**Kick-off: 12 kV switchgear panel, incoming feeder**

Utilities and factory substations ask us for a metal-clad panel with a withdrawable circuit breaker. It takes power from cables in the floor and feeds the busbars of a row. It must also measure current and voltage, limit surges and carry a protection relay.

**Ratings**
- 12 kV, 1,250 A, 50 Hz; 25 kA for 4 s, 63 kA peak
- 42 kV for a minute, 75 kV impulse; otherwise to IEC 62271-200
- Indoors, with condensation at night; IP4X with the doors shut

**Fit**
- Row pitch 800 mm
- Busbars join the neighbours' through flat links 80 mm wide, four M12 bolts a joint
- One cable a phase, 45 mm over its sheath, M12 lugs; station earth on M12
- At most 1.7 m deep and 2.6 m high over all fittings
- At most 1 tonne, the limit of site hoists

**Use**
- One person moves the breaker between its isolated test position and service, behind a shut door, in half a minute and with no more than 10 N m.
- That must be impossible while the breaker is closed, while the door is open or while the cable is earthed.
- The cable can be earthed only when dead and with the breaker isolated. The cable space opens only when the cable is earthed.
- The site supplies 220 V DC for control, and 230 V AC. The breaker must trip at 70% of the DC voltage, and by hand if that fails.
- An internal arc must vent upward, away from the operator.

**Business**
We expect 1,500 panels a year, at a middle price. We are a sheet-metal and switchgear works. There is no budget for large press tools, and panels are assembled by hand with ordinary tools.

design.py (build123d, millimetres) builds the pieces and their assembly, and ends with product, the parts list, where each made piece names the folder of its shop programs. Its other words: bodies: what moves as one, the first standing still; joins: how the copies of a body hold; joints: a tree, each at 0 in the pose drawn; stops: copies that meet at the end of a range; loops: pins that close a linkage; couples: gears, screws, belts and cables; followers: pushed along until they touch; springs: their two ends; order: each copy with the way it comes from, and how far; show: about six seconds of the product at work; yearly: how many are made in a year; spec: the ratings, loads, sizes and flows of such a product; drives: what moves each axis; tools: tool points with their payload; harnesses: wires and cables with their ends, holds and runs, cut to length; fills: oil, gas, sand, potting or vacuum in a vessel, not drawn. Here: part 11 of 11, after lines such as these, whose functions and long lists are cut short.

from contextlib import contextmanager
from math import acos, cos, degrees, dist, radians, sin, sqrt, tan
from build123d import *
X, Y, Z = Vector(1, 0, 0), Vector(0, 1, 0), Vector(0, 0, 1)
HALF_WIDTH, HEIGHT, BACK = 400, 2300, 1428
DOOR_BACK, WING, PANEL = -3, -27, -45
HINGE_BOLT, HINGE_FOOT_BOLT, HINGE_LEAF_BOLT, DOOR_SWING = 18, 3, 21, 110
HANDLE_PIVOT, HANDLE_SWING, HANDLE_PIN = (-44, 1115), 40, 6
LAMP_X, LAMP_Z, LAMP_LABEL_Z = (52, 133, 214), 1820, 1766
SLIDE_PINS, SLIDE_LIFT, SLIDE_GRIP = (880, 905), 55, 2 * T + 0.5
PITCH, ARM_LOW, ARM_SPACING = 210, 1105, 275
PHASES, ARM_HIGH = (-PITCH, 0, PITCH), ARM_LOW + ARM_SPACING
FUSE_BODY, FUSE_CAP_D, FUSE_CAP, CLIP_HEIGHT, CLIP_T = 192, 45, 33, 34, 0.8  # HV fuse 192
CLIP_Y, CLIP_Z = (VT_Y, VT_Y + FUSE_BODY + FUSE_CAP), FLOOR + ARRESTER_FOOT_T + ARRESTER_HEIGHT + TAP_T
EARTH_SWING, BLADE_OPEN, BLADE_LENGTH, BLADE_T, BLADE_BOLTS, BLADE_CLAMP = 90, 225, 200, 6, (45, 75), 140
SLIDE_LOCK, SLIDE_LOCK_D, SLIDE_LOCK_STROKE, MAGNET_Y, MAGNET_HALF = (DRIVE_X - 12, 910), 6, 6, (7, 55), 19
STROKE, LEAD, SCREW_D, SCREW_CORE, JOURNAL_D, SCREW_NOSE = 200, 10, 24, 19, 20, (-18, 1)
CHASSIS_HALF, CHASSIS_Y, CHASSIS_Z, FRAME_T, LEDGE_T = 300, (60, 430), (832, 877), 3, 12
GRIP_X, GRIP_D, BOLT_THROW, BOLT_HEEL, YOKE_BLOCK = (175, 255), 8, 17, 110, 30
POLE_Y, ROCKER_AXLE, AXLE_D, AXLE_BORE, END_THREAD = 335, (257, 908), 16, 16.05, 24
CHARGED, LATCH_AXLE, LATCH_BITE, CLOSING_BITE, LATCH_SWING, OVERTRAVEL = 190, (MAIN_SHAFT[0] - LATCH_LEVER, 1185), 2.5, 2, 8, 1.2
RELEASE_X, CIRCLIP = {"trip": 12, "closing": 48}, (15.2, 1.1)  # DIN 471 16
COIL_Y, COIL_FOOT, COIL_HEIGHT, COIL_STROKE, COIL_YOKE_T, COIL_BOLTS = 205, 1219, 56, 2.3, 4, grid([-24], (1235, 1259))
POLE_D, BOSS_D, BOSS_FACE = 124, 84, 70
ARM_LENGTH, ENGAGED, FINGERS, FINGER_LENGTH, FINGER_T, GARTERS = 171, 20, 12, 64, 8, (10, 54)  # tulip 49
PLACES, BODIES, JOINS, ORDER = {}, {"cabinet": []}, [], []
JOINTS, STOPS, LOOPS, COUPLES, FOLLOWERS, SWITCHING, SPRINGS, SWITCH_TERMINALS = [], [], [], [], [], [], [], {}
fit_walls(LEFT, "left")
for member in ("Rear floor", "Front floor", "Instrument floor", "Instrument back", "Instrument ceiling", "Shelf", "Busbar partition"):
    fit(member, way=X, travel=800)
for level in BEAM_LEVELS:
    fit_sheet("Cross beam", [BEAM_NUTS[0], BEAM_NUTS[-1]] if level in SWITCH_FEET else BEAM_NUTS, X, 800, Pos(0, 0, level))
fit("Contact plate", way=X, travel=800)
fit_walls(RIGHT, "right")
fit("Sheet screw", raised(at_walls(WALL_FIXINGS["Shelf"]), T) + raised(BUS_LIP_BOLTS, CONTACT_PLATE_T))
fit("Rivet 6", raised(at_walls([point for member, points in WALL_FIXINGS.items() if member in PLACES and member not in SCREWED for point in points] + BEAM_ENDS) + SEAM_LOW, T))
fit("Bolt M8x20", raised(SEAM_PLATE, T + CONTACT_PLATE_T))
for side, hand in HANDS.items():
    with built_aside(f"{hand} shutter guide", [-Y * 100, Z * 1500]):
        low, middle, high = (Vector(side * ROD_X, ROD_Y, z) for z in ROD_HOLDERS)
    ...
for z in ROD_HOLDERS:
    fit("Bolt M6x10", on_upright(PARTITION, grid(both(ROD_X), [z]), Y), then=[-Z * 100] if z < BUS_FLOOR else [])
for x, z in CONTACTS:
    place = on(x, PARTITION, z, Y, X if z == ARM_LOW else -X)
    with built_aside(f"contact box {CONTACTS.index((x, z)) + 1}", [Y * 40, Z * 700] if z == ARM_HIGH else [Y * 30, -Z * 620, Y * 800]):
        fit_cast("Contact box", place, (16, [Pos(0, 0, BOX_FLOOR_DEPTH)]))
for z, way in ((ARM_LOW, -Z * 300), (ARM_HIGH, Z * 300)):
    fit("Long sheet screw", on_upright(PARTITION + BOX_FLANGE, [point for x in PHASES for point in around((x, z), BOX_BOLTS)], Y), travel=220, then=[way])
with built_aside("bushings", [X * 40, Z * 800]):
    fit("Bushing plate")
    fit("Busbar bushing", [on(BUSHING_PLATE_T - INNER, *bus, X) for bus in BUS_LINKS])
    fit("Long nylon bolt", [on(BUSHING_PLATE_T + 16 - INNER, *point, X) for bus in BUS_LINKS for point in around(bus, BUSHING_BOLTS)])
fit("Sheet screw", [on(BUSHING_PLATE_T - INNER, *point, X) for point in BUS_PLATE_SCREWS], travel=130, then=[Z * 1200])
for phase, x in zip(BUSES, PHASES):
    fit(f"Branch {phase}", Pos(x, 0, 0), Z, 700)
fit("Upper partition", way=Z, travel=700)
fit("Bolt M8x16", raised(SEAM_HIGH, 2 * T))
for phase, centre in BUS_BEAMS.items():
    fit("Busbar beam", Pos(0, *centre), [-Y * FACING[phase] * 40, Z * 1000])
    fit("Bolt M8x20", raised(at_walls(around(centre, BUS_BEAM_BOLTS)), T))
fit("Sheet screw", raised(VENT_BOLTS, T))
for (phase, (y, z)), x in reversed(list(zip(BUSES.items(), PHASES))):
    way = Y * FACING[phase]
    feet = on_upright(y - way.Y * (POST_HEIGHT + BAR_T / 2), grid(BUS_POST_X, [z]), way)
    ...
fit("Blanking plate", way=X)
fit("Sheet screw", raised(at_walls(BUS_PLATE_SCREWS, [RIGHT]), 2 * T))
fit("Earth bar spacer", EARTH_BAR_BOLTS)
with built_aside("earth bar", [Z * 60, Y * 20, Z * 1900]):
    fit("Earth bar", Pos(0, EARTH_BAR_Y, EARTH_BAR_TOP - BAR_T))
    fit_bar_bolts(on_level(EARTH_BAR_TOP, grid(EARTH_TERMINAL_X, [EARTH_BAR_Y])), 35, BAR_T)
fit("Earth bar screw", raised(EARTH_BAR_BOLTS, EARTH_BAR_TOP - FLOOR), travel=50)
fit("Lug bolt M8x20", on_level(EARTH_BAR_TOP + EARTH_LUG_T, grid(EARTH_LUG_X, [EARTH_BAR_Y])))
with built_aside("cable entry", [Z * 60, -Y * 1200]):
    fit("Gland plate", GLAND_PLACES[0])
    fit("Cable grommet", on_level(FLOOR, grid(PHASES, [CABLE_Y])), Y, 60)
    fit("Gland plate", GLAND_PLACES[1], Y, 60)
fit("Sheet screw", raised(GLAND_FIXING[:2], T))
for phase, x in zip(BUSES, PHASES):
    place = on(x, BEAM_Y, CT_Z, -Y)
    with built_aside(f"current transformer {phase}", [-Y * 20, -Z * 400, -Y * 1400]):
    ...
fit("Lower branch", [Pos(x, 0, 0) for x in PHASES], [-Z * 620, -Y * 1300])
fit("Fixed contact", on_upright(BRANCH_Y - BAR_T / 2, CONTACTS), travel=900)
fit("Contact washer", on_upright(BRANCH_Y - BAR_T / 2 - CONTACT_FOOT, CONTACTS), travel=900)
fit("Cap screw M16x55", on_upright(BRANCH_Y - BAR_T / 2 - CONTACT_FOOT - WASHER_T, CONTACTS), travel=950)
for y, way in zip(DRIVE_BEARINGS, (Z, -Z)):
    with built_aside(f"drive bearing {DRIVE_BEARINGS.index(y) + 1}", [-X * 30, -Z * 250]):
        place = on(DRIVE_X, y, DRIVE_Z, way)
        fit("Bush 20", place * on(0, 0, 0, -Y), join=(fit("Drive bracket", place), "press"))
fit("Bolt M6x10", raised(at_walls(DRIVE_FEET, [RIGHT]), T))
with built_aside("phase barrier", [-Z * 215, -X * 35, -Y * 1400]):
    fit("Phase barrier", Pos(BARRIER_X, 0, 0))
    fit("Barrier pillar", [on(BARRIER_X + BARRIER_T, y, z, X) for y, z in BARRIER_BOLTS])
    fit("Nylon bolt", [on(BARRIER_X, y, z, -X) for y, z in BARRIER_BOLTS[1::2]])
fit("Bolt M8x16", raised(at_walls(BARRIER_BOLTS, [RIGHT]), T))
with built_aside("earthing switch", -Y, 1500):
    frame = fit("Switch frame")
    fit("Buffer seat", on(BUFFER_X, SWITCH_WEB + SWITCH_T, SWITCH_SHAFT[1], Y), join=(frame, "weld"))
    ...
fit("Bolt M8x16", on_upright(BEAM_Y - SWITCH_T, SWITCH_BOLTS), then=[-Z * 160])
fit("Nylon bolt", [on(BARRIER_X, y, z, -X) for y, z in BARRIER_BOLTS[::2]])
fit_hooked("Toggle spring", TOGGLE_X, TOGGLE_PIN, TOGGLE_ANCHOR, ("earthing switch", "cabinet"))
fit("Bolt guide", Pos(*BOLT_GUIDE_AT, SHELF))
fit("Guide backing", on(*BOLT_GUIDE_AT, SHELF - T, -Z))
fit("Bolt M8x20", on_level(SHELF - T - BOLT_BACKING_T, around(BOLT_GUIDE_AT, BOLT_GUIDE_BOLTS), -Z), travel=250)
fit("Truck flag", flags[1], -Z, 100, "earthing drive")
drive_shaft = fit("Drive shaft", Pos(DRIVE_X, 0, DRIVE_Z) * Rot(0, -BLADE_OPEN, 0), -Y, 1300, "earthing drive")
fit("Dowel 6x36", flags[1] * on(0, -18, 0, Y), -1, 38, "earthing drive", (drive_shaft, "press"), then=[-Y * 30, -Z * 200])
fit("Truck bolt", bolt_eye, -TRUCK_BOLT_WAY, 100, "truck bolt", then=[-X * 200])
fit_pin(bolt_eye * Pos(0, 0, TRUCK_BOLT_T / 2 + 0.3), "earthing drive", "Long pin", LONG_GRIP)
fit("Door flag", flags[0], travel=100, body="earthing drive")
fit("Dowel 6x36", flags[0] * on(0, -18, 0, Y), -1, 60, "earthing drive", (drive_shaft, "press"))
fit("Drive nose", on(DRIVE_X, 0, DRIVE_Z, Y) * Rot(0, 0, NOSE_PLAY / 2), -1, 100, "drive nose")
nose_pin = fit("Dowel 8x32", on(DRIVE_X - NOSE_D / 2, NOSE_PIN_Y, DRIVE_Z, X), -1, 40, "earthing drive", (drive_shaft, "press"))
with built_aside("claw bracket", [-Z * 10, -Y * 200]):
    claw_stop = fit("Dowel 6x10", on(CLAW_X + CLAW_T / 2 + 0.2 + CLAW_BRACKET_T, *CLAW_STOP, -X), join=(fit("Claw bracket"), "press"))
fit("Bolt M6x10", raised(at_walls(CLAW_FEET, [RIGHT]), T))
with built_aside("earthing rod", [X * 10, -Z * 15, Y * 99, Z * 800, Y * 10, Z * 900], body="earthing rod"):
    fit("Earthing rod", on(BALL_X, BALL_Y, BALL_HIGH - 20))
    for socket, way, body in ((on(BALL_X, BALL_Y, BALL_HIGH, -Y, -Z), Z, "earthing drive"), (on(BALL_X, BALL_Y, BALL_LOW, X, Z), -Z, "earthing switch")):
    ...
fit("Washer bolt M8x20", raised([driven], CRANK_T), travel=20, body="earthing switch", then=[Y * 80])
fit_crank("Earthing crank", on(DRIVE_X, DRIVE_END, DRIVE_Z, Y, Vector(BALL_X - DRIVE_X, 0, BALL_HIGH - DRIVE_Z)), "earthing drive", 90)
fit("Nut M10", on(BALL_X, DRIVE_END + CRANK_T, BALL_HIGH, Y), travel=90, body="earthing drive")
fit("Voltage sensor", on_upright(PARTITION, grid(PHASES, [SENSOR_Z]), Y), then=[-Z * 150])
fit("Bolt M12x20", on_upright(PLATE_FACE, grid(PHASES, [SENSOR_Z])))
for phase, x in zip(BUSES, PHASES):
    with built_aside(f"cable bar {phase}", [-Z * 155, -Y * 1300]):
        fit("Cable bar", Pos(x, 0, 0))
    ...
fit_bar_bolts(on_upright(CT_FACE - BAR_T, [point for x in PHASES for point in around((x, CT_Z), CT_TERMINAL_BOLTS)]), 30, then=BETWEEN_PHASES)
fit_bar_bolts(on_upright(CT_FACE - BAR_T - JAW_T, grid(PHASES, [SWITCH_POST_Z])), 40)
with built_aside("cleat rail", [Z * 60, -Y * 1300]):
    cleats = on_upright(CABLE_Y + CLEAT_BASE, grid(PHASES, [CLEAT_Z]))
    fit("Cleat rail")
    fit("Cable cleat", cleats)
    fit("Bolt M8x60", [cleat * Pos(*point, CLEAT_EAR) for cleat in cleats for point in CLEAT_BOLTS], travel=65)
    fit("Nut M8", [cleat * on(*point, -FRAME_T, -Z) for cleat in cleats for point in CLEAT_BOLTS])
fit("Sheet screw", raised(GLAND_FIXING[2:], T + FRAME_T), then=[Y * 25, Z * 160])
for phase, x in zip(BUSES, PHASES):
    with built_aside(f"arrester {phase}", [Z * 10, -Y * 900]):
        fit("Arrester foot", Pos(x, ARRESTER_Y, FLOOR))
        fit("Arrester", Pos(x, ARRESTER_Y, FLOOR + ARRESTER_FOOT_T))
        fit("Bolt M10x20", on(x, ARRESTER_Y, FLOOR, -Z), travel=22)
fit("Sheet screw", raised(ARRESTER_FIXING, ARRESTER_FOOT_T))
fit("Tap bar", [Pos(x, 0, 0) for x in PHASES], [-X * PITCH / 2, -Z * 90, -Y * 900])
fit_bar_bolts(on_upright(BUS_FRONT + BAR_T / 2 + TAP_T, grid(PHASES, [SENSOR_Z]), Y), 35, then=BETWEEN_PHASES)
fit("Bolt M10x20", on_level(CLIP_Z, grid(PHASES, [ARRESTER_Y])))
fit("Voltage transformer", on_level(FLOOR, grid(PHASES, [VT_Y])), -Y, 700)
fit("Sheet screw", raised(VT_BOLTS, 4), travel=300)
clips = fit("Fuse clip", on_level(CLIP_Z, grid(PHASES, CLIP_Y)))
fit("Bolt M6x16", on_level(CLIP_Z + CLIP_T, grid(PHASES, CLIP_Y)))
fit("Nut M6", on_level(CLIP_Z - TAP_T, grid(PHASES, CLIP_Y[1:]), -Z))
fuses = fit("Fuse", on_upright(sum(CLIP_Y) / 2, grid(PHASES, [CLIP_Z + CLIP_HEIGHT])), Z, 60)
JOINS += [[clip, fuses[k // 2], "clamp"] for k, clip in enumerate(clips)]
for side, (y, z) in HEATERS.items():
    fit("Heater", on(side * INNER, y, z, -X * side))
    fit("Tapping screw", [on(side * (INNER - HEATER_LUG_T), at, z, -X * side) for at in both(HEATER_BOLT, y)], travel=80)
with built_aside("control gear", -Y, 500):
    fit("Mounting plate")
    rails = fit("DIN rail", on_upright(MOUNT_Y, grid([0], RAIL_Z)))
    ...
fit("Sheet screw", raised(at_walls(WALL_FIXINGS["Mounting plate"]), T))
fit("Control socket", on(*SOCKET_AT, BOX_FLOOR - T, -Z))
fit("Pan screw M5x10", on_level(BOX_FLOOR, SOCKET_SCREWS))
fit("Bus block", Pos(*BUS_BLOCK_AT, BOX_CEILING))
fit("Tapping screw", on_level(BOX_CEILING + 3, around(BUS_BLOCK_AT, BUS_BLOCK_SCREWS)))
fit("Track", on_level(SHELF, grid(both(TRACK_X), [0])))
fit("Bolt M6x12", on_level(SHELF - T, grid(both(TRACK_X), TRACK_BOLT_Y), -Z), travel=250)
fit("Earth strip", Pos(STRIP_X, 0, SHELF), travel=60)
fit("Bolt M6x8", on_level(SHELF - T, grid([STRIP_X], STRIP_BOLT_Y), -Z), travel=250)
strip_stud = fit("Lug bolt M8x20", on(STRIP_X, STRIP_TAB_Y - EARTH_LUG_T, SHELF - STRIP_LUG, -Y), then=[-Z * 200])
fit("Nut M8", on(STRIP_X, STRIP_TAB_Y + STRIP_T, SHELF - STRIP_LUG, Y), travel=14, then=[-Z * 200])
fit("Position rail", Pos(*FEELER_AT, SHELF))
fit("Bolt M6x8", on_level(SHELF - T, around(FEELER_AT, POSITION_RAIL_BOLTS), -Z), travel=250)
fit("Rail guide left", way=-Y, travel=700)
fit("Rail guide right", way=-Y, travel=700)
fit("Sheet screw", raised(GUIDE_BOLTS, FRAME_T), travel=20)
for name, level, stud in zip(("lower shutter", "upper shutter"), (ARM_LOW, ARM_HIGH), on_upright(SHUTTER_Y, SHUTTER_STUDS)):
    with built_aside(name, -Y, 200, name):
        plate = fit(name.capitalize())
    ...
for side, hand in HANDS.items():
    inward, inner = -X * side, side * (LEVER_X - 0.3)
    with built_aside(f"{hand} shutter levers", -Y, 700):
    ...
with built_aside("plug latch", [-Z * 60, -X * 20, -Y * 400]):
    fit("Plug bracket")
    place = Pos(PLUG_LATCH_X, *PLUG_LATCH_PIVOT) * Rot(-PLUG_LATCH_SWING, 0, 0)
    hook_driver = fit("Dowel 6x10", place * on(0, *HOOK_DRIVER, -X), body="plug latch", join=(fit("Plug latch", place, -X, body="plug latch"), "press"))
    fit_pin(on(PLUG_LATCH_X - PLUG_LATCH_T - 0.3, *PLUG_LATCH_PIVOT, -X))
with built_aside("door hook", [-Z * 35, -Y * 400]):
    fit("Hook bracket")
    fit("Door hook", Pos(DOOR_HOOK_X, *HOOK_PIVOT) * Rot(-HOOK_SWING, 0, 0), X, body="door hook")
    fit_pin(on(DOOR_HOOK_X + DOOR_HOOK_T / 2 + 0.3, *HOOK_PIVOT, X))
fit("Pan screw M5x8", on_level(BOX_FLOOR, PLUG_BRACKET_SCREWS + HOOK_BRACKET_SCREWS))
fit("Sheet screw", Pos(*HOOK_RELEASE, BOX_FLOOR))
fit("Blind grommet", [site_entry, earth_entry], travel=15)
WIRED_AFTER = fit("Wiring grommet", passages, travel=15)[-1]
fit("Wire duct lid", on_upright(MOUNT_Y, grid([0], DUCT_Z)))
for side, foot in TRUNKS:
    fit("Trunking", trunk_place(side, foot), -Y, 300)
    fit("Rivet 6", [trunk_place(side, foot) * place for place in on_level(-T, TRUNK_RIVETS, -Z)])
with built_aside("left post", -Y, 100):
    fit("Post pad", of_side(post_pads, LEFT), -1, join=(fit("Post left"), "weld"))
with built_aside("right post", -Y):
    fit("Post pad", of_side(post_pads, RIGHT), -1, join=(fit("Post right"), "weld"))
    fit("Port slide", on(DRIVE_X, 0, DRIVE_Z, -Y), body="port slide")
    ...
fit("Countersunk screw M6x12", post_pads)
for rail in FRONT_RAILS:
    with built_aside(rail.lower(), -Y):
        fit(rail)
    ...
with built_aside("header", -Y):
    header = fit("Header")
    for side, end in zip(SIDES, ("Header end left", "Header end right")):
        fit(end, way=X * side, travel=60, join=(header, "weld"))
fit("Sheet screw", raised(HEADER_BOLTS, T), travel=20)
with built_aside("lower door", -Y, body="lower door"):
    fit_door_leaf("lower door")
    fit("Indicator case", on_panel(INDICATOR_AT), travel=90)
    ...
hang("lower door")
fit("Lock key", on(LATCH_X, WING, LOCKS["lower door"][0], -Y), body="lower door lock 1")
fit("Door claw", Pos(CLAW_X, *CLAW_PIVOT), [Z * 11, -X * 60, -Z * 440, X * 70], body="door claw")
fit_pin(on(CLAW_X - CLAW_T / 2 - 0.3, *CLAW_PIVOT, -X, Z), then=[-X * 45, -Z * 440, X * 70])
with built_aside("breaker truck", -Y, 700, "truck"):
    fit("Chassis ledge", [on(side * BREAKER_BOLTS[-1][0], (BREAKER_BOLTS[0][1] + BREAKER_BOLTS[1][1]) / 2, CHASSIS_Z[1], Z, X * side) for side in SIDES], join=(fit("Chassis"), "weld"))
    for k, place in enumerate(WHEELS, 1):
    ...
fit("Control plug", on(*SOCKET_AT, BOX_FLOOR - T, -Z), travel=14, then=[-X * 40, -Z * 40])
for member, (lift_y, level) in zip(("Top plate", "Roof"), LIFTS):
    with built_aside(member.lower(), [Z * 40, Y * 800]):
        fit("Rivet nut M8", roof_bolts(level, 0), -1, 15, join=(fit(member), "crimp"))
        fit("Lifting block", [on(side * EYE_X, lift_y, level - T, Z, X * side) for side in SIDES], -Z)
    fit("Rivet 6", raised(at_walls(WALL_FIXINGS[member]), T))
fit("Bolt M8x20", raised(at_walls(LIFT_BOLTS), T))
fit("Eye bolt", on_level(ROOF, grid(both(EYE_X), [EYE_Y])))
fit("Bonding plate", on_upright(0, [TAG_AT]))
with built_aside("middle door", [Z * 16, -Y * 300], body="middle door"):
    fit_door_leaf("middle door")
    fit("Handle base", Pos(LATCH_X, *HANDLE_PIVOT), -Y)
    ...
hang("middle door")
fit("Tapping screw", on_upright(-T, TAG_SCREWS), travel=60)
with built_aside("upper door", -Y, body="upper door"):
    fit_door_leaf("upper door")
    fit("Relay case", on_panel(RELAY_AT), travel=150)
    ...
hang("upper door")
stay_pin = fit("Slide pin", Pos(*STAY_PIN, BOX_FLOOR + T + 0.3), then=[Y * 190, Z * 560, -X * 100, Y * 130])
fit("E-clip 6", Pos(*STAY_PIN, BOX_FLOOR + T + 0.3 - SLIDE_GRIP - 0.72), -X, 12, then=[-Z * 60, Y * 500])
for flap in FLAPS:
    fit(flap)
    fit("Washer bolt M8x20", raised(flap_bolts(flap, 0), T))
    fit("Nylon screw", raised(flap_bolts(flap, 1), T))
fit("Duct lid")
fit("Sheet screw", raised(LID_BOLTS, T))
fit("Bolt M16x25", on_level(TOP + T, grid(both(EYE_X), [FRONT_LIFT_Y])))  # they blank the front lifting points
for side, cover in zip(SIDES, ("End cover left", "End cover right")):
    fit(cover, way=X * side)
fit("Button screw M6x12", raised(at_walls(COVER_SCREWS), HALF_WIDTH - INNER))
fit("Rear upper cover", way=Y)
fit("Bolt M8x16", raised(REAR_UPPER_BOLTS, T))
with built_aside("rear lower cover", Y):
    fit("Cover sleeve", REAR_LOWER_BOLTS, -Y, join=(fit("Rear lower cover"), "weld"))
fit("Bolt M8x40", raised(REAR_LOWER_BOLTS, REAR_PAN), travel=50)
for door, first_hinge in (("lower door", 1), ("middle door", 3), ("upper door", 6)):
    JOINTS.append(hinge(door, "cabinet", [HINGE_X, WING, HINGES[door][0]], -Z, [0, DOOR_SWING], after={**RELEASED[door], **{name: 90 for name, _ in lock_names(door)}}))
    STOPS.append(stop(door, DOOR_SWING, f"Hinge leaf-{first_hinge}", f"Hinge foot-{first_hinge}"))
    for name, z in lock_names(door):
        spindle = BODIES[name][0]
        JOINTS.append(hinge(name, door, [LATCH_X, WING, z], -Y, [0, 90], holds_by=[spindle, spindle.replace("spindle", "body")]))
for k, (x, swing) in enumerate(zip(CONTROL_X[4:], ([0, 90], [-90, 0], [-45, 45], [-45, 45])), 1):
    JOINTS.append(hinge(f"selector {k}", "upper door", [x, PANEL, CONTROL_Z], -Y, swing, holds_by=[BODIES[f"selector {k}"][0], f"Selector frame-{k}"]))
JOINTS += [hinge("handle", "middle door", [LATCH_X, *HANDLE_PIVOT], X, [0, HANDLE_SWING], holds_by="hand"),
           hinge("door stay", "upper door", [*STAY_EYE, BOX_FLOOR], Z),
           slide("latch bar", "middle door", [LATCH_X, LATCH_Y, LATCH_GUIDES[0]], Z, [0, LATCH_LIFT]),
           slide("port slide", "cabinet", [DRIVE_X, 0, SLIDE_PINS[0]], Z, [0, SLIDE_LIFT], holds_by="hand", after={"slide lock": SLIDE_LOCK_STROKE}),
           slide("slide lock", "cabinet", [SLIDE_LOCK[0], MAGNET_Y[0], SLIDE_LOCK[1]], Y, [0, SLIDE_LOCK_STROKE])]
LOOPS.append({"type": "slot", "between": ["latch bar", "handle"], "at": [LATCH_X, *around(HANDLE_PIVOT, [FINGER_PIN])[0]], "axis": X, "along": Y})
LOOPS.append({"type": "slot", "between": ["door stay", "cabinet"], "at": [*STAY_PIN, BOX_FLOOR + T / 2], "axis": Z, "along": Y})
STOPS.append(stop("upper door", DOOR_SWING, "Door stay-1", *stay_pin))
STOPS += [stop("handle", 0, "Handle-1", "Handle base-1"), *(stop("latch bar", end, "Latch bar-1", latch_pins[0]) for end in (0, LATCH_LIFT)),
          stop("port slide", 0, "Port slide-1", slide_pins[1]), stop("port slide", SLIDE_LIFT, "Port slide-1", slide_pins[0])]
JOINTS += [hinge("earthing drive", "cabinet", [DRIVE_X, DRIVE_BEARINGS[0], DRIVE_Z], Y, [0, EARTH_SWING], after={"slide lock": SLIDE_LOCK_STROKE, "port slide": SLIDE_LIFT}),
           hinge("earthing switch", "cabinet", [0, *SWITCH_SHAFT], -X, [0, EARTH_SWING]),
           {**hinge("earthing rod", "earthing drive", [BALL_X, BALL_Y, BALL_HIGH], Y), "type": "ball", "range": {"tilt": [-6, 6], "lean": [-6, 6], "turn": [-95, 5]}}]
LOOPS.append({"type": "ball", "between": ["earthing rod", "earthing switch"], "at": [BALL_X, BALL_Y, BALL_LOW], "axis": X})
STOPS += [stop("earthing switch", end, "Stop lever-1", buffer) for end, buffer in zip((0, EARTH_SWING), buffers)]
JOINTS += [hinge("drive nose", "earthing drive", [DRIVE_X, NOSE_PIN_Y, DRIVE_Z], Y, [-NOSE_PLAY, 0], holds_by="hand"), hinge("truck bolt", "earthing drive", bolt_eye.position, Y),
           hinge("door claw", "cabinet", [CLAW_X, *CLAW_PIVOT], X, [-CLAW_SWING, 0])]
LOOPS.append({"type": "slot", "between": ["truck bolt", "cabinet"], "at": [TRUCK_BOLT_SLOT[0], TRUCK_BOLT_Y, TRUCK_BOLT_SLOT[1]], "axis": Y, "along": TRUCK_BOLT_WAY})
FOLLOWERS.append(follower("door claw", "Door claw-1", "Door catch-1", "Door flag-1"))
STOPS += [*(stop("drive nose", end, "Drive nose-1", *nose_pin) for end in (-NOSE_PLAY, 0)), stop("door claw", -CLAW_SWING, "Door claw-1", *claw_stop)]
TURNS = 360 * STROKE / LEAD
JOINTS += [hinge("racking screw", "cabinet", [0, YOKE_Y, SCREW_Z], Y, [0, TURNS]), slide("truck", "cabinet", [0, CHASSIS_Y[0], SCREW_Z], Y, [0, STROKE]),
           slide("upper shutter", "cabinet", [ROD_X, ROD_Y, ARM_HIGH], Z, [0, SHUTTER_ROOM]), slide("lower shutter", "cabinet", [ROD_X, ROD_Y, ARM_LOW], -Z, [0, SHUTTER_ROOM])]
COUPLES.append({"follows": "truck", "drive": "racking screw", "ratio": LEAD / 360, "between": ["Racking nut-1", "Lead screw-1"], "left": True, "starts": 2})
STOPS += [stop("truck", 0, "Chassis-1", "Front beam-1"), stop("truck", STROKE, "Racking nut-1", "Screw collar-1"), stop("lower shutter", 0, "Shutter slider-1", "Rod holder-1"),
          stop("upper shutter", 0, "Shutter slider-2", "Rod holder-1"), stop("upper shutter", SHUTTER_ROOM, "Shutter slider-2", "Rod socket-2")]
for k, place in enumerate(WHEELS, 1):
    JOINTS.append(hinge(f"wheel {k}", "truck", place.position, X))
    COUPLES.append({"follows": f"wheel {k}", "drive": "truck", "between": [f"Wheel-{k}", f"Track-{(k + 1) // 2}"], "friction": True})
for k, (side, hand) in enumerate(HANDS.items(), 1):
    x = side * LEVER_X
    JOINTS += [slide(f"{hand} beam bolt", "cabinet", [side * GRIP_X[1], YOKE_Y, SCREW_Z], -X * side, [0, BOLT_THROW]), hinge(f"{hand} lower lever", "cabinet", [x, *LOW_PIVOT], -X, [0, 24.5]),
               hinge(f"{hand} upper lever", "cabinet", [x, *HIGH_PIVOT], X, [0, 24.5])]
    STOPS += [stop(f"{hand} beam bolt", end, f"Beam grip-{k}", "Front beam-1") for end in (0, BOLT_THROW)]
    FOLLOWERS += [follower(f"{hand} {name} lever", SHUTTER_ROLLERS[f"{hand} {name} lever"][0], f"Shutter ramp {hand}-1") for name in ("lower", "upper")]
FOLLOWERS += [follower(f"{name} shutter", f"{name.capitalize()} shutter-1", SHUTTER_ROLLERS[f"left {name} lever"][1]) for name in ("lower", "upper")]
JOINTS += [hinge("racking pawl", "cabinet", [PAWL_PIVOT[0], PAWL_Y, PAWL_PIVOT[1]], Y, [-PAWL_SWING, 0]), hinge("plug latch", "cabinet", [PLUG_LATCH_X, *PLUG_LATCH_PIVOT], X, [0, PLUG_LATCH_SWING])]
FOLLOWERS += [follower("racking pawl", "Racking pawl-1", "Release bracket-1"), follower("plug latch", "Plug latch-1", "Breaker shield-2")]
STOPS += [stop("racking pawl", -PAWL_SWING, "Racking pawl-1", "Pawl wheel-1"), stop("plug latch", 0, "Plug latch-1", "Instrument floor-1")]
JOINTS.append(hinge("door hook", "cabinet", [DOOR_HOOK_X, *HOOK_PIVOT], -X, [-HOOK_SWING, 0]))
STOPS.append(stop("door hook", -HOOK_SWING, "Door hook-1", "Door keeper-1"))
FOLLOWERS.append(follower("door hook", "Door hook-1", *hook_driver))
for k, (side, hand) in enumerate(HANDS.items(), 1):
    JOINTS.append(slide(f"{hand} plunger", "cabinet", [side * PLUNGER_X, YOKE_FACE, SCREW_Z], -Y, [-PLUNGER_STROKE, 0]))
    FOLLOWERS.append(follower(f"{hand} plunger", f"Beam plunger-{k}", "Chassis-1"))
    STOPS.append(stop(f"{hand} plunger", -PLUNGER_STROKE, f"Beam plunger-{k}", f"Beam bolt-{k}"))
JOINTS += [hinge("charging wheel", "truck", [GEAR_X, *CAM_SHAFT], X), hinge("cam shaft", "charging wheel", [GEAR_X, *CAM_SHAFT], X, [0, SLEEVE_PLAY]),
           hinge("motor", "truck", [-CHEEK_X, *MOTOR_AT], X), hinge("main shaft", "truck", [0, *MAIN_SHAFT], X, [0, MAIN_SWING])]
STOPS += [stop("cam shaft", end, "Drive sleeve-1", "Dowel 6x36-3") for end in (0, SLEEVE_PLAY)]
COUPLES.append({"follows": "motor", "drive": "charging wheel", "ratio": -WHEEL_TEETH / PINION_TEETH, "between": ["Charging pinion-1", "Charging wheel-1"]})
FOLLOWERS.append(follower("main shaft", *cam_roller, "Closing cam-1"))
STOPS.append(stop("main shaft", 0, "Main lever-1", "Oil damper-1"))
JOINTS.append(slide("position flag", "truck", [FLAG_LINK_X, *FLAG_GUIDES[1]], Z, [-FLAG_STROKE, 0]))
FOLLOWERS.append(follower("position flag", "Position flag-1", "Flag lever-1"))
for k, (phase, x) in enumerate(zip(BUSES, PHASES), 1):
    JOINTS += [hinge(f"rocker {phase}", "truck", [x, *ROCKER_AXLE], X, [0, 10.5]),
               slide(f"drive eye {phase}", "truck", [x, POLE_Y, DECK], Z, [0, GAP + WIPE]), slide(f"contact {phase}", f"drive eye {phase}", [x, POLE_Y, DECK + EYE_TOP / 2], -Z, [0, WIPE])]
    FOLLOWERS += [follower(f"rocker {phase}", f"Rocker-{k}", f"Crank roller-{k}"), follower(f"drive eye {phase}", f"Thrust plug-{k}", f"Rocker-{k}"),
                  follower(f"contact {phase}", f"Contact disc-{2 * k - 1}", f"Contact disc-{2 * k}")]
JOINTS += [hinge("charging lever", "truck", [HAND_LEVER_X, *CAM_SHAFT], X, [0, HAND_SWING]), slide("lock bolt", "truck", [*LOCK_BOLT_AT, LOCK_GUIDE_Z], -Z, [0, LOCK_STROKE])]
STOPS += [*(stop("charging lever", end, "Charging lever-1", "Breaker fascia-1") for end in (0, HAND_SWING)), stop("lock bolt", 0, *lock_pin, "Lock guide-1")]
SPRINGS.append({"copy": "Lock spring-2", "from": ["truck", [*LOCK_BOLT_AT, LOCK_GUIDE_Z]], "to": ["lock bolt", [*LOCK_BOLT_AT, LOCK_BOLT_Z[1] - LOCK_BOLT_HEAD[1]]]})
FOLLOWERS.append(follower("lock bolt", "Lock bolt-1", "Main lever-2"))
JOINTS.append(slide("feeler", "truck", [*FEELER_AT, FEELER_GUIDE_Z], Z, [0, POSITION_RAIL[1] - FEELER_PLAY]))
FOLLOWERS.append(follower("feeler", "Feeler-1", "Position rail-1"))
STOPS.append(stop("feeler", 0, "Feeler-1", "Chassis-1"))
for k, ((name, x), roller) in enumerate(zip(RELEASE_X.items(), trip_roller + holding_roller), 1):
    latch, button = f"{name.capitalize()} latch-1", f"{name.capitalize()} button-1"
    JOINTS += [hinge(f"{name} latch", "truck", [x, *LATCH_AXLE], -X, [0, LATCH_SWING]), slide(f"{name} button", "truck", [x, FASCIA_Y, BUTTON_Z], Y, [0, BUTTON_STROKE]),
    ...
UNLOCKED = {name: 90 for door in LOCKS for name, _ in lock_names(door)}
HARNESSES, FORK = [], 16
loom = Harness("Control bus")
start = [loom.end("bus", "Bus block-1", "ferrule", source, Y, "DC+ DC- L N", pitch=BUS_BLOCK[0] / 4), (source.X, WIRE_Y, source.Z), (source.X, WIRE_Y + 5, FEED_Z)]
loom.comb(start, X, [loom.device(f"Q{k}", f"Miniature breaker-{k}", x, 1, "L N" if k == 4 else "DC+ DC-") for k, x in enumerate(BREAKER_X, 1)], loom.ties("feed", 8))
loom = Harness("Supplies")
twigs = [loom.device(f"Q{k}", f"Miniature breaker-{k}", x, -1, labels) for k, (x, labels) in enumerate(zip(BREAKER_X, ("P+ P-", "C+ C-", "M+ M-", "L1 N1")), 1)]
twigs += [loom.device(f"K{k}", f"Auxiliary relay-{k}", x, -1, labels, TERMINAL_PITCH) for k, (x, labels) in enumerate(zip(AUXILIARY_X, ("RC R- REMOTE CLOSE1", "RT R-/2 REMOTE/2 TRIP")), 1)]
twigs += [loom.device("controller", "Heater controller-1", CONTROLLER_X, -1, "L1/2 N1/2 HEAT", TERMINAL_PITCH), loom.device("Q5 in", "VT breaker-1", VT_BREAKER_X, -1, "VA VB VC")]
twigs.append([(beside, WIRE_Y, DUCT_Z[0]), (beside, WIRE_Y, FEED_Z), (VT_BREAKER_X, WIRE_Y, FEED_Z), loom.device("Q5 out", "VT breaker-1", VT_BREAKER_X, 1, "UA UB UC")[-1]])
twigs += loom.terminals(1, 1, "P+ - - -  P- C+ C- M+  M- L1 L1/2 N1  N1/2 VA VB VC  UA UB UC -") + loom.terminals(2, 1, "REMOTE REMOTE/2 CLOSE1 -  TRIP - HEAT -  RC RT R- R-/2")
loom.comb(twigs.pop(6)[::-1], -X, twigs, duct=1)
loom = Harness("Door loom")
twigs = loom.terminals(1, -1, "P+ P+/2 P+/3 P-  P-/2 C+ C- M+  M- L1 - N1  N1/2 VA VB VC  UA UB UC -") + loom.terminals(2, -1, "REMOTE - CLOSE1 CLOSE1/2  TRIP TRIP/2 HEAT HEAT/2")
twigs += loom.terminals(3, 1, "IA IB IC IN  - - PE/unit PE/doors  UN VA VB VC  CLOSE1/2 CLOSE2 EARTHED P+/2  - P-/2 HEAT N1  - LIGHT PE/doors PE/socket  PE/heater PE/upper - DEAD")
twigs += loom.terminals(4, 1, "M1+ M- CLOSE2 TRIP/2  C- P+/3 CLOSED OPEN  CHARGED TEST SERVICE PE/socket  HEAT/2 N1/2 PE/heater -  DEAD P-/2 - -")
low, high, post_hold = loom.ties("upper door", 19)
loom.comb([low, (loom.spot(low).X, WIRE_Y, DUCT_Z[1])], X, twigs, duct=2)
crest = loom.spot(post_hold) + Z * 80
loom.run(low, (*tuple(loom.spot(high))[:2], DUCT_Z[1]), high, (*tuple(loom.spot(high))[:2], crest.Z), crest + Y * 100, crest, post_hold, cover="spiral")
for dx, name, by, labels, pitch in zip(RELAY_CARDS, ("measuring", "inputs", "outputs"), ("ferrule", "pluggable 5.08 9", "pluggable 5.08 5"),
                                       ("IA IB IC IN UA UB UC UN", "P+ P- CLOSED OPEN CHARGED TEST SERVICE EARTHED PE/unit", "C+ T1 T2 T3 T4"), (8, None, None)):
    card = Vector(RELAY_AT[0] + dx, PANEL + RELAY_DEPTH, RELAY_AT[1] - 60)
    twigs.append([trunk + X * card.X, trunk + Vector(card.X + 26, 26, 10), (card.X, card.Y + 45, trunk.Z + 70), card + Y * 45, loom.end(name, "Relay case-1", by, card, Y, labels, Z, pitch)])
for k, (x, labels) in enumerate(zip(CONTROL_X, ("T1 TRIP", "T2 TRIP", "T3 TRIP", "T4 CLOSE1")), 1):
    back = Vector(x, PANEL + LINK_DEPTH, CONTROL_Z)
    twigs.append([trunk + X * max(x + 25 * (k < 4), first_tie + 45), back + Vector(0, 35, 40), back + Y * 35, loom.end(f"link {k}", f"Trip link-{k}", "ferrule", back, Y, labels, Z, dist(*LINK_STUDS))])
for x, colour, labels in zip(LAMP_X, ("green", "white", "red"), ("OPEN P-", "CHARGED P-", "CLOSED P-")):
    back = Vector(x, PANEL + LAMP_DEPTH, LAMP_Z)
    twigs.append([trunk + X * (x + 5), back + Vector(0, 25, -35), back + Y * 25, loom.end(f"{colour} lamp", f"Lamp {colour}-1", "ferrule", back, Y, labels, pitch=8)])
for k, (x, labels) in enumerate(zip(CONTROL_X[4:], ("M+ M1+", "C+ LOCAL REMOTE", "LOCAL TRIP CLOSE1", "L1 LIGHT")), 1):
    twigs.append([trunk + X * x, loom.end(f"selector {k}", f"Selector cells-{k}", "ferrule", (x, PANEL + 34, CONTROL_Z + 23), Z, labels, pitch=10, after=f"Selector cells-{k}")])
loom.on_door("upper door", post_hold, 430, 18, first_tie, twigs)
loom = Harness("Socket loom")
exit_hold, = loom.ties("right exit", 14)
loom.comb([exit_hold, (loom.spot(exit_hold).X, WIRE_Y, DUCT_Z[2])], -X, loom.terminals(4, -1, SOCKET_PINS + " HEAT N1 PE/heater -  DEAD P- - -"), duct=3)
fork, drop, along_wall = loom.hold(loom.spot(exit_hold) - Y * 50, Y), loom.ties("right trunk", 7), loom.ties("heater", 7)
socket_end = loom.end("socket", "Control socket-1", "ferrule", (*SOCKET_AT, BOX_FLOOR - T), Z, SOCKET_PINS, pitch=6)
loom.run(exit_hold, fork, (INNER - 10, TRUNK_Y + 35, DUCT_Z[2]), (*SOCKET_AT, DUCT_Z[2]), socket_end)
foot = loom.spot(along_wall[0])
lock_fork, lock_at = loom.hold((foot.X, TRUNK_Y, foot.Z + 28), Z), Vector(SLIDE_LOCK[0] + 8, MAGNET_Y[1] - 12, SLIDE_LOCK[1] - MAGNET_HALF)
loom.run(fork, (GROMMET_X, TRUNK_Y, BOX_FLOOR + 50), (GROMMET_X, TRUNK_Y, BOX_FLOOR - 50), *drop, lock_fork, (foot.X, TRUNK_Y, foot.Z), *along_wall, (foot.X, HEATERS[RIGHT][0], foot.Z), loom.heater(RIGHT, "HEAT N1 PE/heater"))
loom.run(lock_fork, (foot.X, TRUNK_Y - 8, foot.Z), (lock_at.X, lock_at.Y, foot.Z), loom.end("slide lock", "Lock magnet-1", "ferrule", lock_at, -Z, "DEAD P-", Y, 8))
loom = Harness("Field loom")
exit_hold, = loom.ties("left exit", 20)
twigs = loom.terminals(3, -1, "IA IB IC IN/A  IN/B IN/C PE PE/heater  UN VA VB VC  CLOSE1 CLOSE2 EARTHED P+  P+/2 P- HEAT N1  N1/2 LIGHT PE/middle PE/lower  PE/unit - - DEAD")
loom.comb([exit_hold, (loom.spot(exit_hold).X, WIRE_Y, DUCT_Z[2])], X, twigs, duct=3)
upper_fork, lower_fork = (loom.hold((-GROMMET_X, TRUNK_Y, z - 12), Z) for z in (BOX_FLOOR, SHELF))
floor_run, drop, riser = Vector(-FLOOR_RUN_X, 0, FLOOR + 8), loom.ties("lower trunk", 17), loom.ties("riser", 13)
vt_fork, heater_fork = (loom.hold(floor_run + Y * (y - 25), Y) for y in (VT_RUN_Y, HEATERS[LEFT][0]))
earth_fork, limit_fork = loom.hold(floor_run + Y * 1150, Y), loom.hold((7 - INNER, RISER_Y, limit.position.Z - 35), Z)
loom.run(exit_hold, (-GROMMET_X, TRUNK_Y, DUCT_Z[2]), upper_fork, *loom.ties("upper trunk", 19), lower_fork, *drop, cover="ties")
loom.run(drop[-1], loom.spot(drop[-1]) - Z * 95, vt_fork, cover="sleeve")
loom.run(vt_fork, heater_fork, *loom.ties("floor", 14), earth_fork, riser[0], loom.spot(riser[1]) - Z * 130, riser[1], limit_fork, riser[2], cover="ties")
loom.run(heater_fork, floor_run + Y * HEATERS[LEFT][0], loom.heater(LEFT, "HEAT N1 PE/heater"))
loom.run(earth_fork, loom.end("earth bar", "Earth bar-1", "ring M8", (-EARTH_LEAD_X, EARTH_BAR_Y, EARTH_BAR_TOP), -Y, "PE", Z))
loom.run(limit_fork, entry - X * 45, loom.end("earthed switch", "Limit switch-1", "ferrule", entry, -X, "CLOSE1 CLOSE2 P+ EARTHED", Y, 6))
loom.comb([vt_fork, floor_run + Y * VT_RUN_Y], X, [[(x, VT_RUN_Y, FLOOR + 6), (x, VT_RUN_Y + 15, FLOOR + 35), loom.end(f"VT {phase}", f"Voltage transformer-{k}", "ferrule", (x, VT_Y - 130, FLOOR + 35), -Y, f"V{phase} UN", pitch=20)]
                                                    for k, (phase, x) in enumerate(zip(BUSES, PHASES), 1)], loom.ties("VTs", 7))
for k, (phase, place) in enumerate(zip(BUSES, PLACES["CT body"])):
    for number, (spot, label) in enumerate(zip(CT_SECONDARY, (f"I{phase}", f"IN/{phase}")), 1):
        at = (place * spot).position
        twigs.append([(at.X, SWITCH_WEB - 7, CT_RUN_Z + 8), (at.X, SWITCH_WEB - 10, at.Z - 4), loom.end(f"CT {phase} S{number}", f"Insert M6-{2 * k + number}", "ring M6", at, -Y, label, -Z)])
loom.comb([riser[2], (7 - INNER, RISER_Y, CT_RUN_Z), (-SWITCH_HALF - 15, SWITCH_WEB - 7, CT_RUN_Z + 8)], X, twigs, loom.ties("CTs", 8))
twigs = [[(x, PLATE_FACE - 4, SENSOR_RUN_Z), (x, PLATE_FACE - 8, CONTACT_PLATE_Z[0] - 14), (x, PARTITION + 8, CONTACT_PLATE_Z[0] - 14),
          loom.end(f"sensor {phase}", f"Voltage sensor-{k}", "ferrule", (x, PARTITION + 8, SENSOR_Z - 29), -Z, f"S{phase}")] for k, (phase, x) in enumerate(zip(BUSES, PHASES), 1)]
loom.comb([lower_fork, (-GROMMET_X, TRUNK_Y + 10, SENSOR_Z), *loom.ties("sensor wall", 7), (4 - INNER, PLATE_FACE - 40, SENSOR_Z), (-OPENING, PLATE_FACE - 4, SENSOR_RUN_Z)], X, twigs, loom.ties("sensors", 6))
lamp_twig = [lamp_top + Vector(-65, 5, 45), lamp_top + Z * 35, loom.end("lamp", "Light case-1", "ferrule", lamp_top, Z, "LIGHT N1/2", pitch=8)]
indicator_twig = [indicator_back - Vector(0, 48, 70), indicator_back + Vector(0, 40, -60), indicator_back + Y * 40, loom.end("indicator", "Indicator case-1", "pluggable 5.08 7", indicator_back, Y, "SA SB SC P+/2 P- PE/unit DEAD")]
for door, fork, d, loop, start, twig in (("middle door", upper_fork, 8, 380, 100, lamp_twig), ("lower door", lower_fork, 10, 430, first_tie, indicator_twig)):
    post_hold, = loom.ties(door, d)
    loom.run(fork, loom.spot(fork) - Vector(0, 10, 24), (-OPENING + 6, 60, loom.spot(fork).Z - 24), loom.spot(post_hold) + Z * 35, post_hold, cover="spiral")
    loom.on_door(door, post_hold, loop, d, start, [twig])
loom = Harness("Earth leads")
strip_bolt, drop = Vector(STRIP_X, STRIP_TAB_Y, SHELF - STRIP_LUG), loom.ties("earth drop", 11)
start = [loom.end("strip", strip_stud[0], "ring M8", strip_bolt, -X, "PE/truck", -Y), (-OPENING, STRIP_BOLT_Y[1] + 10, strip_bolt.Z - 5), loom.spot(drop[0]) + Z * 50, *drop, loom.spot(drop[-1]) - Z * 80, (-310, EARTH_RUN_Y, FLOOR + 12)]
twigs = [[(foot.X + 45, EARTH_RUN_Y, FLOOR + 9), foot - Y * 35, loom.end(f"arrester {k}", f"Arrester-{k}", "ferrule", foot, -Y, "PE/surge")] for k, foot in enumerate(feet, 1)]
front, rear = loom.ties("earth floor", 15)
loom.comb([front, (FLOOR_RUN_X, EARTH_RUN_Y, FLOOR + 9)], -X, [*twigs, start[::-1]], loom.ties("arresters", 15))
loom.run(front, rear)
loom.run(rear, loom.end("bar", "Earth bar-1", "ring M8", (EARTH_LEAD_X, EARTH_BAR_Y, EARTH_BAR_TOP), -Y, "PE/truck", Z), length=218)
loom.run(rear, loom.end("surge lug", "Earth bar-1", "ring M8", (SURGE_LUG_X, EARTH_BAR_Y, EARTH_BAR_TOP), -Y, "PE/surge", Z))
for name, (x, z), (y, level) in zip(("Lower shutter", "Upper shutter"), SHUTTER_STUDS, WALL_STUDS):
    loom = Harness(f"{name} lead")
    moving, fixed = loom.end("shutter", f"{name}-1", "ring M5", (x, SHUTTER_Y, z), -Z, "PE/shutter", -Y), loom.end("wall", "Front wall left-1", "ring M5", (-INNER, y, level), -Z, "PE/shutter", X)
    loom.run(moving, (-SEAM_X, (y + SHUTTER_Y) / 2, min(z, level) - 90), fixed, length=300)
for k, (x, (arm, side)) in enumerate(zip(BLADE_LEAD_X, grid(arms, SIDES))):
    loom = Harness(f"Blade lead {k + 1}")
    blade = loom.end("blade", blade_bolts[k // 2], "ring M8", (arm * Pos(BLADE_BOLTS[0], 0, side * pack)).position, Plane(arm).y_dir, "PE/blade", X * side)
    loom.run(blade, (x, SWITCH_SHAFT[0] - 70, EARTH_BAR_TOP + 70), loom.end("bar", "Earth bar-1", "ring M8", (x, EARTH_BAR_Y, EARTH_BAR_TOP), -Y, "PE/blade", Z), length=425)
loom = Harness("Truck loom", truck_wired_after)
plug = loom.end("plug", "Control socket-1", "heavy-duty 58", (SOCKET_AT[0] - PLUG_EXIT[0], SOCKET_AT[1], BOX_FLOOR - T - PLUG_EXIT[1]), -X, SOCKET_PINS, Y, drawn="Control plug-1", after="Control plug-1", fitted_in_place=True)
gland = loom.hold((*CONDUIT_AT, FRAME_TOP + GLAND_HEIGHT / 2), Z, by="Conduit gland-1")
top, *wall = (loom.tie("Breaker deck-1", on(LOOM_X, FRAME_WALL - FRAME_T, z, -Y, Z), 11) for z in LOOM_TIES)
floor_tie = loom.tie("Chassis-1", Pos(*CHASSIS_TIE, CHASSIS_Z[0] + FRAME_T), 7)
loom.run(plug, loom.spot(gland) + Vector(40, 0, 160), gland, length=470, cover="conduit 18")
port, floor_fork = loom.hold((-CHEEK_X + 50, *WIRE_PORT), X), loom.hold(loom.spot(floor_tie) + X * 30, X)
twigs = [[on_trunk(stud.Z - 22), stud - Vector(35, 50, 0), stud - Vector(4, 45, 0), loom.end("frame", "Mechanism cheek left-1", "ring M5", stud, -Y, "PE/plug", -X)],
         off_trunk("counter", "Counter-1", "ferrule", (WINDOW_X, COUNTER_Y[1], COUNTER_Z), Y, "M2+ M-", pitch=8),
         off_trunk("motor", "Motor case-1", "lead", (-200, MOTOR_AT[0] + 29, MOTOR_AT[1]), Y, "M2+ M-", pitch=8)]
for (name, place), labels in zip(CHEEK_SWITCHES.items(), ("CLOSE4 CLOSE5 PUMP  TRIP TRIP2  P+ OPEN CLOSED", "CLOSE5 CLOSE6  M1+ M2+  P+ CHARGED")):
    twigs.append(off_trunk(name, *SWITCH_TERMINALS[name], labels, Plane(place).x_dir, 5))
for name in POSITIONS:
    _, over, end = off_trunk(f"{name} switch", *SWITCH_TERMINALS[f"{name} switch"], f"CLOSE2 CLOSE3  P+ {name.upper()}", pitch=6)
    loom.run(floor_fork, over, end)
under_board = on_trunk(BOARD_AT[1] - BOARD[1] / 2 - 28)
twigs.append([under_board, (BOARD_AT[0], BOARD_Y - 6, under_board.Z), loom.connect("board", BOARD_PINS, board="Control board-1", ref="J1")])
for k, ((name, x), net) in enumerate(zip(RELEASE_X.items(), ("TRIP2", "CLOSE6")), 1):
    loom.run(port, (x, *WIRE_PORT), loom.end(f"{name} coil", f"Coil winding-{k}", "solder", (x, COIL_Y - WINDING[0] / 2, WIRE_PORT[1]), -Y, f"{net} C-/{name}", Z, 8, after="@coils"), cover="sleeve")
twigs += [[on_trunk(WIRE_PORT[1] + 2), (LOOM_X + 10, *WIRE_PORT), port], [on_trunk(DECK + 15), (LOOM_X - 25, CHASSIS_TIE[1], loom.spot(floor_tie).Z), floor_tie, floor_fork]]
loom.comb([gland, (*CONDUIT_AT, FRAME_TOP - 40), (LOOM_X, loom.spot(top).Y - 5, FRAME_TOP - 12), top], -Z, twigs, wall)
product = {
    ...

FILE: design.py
    "bodies": BODIES,
    "joins": JOINS,
    "joints": JOINTS,
    "stops": STOPS,
    "loops": LOOPS,
    "couples": COUPLES,
    "followers": FOLLOWERS + SWITCHING,
    "springs": SPRINGS,
    "drives": [{"joint": "charging wheel", "by": ["Motor case-1", "Motor shaft-1"], "rated": 60, "peak": 110, "speed": 24, "brake": False},
               {"joint": "slide lock", "by": ["Lock magnet-1", "Magnet bolt-1"], "rated": 6, "peak": 10, "speed": 200, "brake": False},
               *({"joint": f"{name} armature", "by": [f"Coil winding-{k}", f"Coil armature-{k}"], "rated": 115, "peak": 150, "speed": 500, "brake": False} for k, name in enumerate(RELEASE_X, 1))],
    "tools": [{"on": "Chassis-1", "at": [0, sum(CHASSIS_Y) / 2, CHASSIS_Z[1]], "payload_kg": 0}],
    # 12 kV 1250 A: cable terminals, current transformers, lower contacts, interrupters, upper contacts, main bars.
    # 220 V DC from the control bus. Q1, 6 A: relay and lamps (door loom), live-line indicator and earthed switch (field loom), the truck's signal contacts (truck loom).
    #   Q2, 6 A: selectors, trip links and interposing relays to the closing and trip coils, 0.6 A each; closing passes the earthed, position, auxiliary and charged
    #   switches and the anti-pumping relay. Q3, 6 A: charging motor and counter, through the charged switch. All reach the truck by socket loom, plug and conduit.
    # 230 V AC from the control bus. Q4, 6 A: both heaters through their controller (socket and field looms), and the compartment lamp.
    # Measuring: CT secondaries 5 A, and VT secondaries 100 V through Q5, to the relay; voltage sensors to the live-line indicator (field loom).
    # The indicator's contact, shut while the cable is dead, feeds the lock of the earthing port from Q1, 0.03 A (field, door and socket looms).
    "harnesses": HARNESSES,
    "fills": [{"in": f"Interrupter envelope-{k}", "of": "vacuum", "litres": 0.35} for k in (1, 2, 3)],
    "order": ORDER,
    "show": [
        {"move": {"racking screw": TURNS, "charging wheel": CHARGED, **UNLOCKED}, "seconds": 1.6},
        {"move": {"closing armature": COIL_STROKE}, "seconds": 0.1},
        {"move": {"charging wheel": 305}, "seconds": 0.2},
        {"move": {"closing armature": 0, "trip armature": COIL_STROKE}, "seconds": 0.3},
        {"move": {"charging wheel": 360}, "seconds": 0.1},
        {"move": {"trip armature": 0, "racking screw": 0, "slide lock": SLIDE_LOCK_STROKE}, "seconds": 1},
        {"move": {"port slide": SLIDE_LIFT, "handle": HANDLE_SWING}, "seconds": 0.4},
        {"move": {"earthing drive": EARTH_SWING, "middle door": DOOR_SWING}, "seconds": 1.2},
        {"move": {"lower door": DOOR_SWING, "upper door": DOOR_SWING, "left beam bolt": BOLT_THROW, "right beam bolt": BOLT_THROW}, "seconds": 1.2},
    ],
    "spec": {
        "size": [2 * HALF_WIDTH, None, HEIGHT],
        "grams": 850000,
        "volts": 12000, "amps": 1250, "hz": 50, "ka": 25, "bil_kv": 75, "watts_lost": 600, "cooling": "AN", "ip": "IP4X",
        "hot": {"Heater-1": 90, "Heater-2": 90},
        "swap": {"pull": -Y, "grip": "Beam grip-1", "release": "left beam bolt", "live": False, "tools": True},
        "mates": [["Fixed contact-1", "fixed contact 49"], ["Tulip finger-1", "tulip 49", [PHASES[0], POLE_Y + BOSS_FACE + ARM_LENGTH - ENGAGED + FINGER_LENGTH, ARM_LOW], Y],
                  ["Cable terminal-1", "bar end 80"], ["Main bar C-1", "bar end 80"], ["DIN rail-1", "DIN rail"], ["Miniature breaker-1", "DIN foot"], ["Fuse-1", "HV fuse 192"],
                  ["Fuse clip-1", "HV clips 192", [PHASES[0], sum(CLIP_Y) / 2, CLIP_Z + CLIP_HEIGHT], Y], ["Lamp green-1", "22 mm device"], ["Upper door-1", "22 mm hole", [LAMP_X[0], PANEL, LAMP_Z], -Y]],
        "work": [{"drive": "racking screw", "by": "arm", "out": "truck", "travel": STROKE, "newtons": 900}],  # 4 to 5 N m at the crank
    },
}
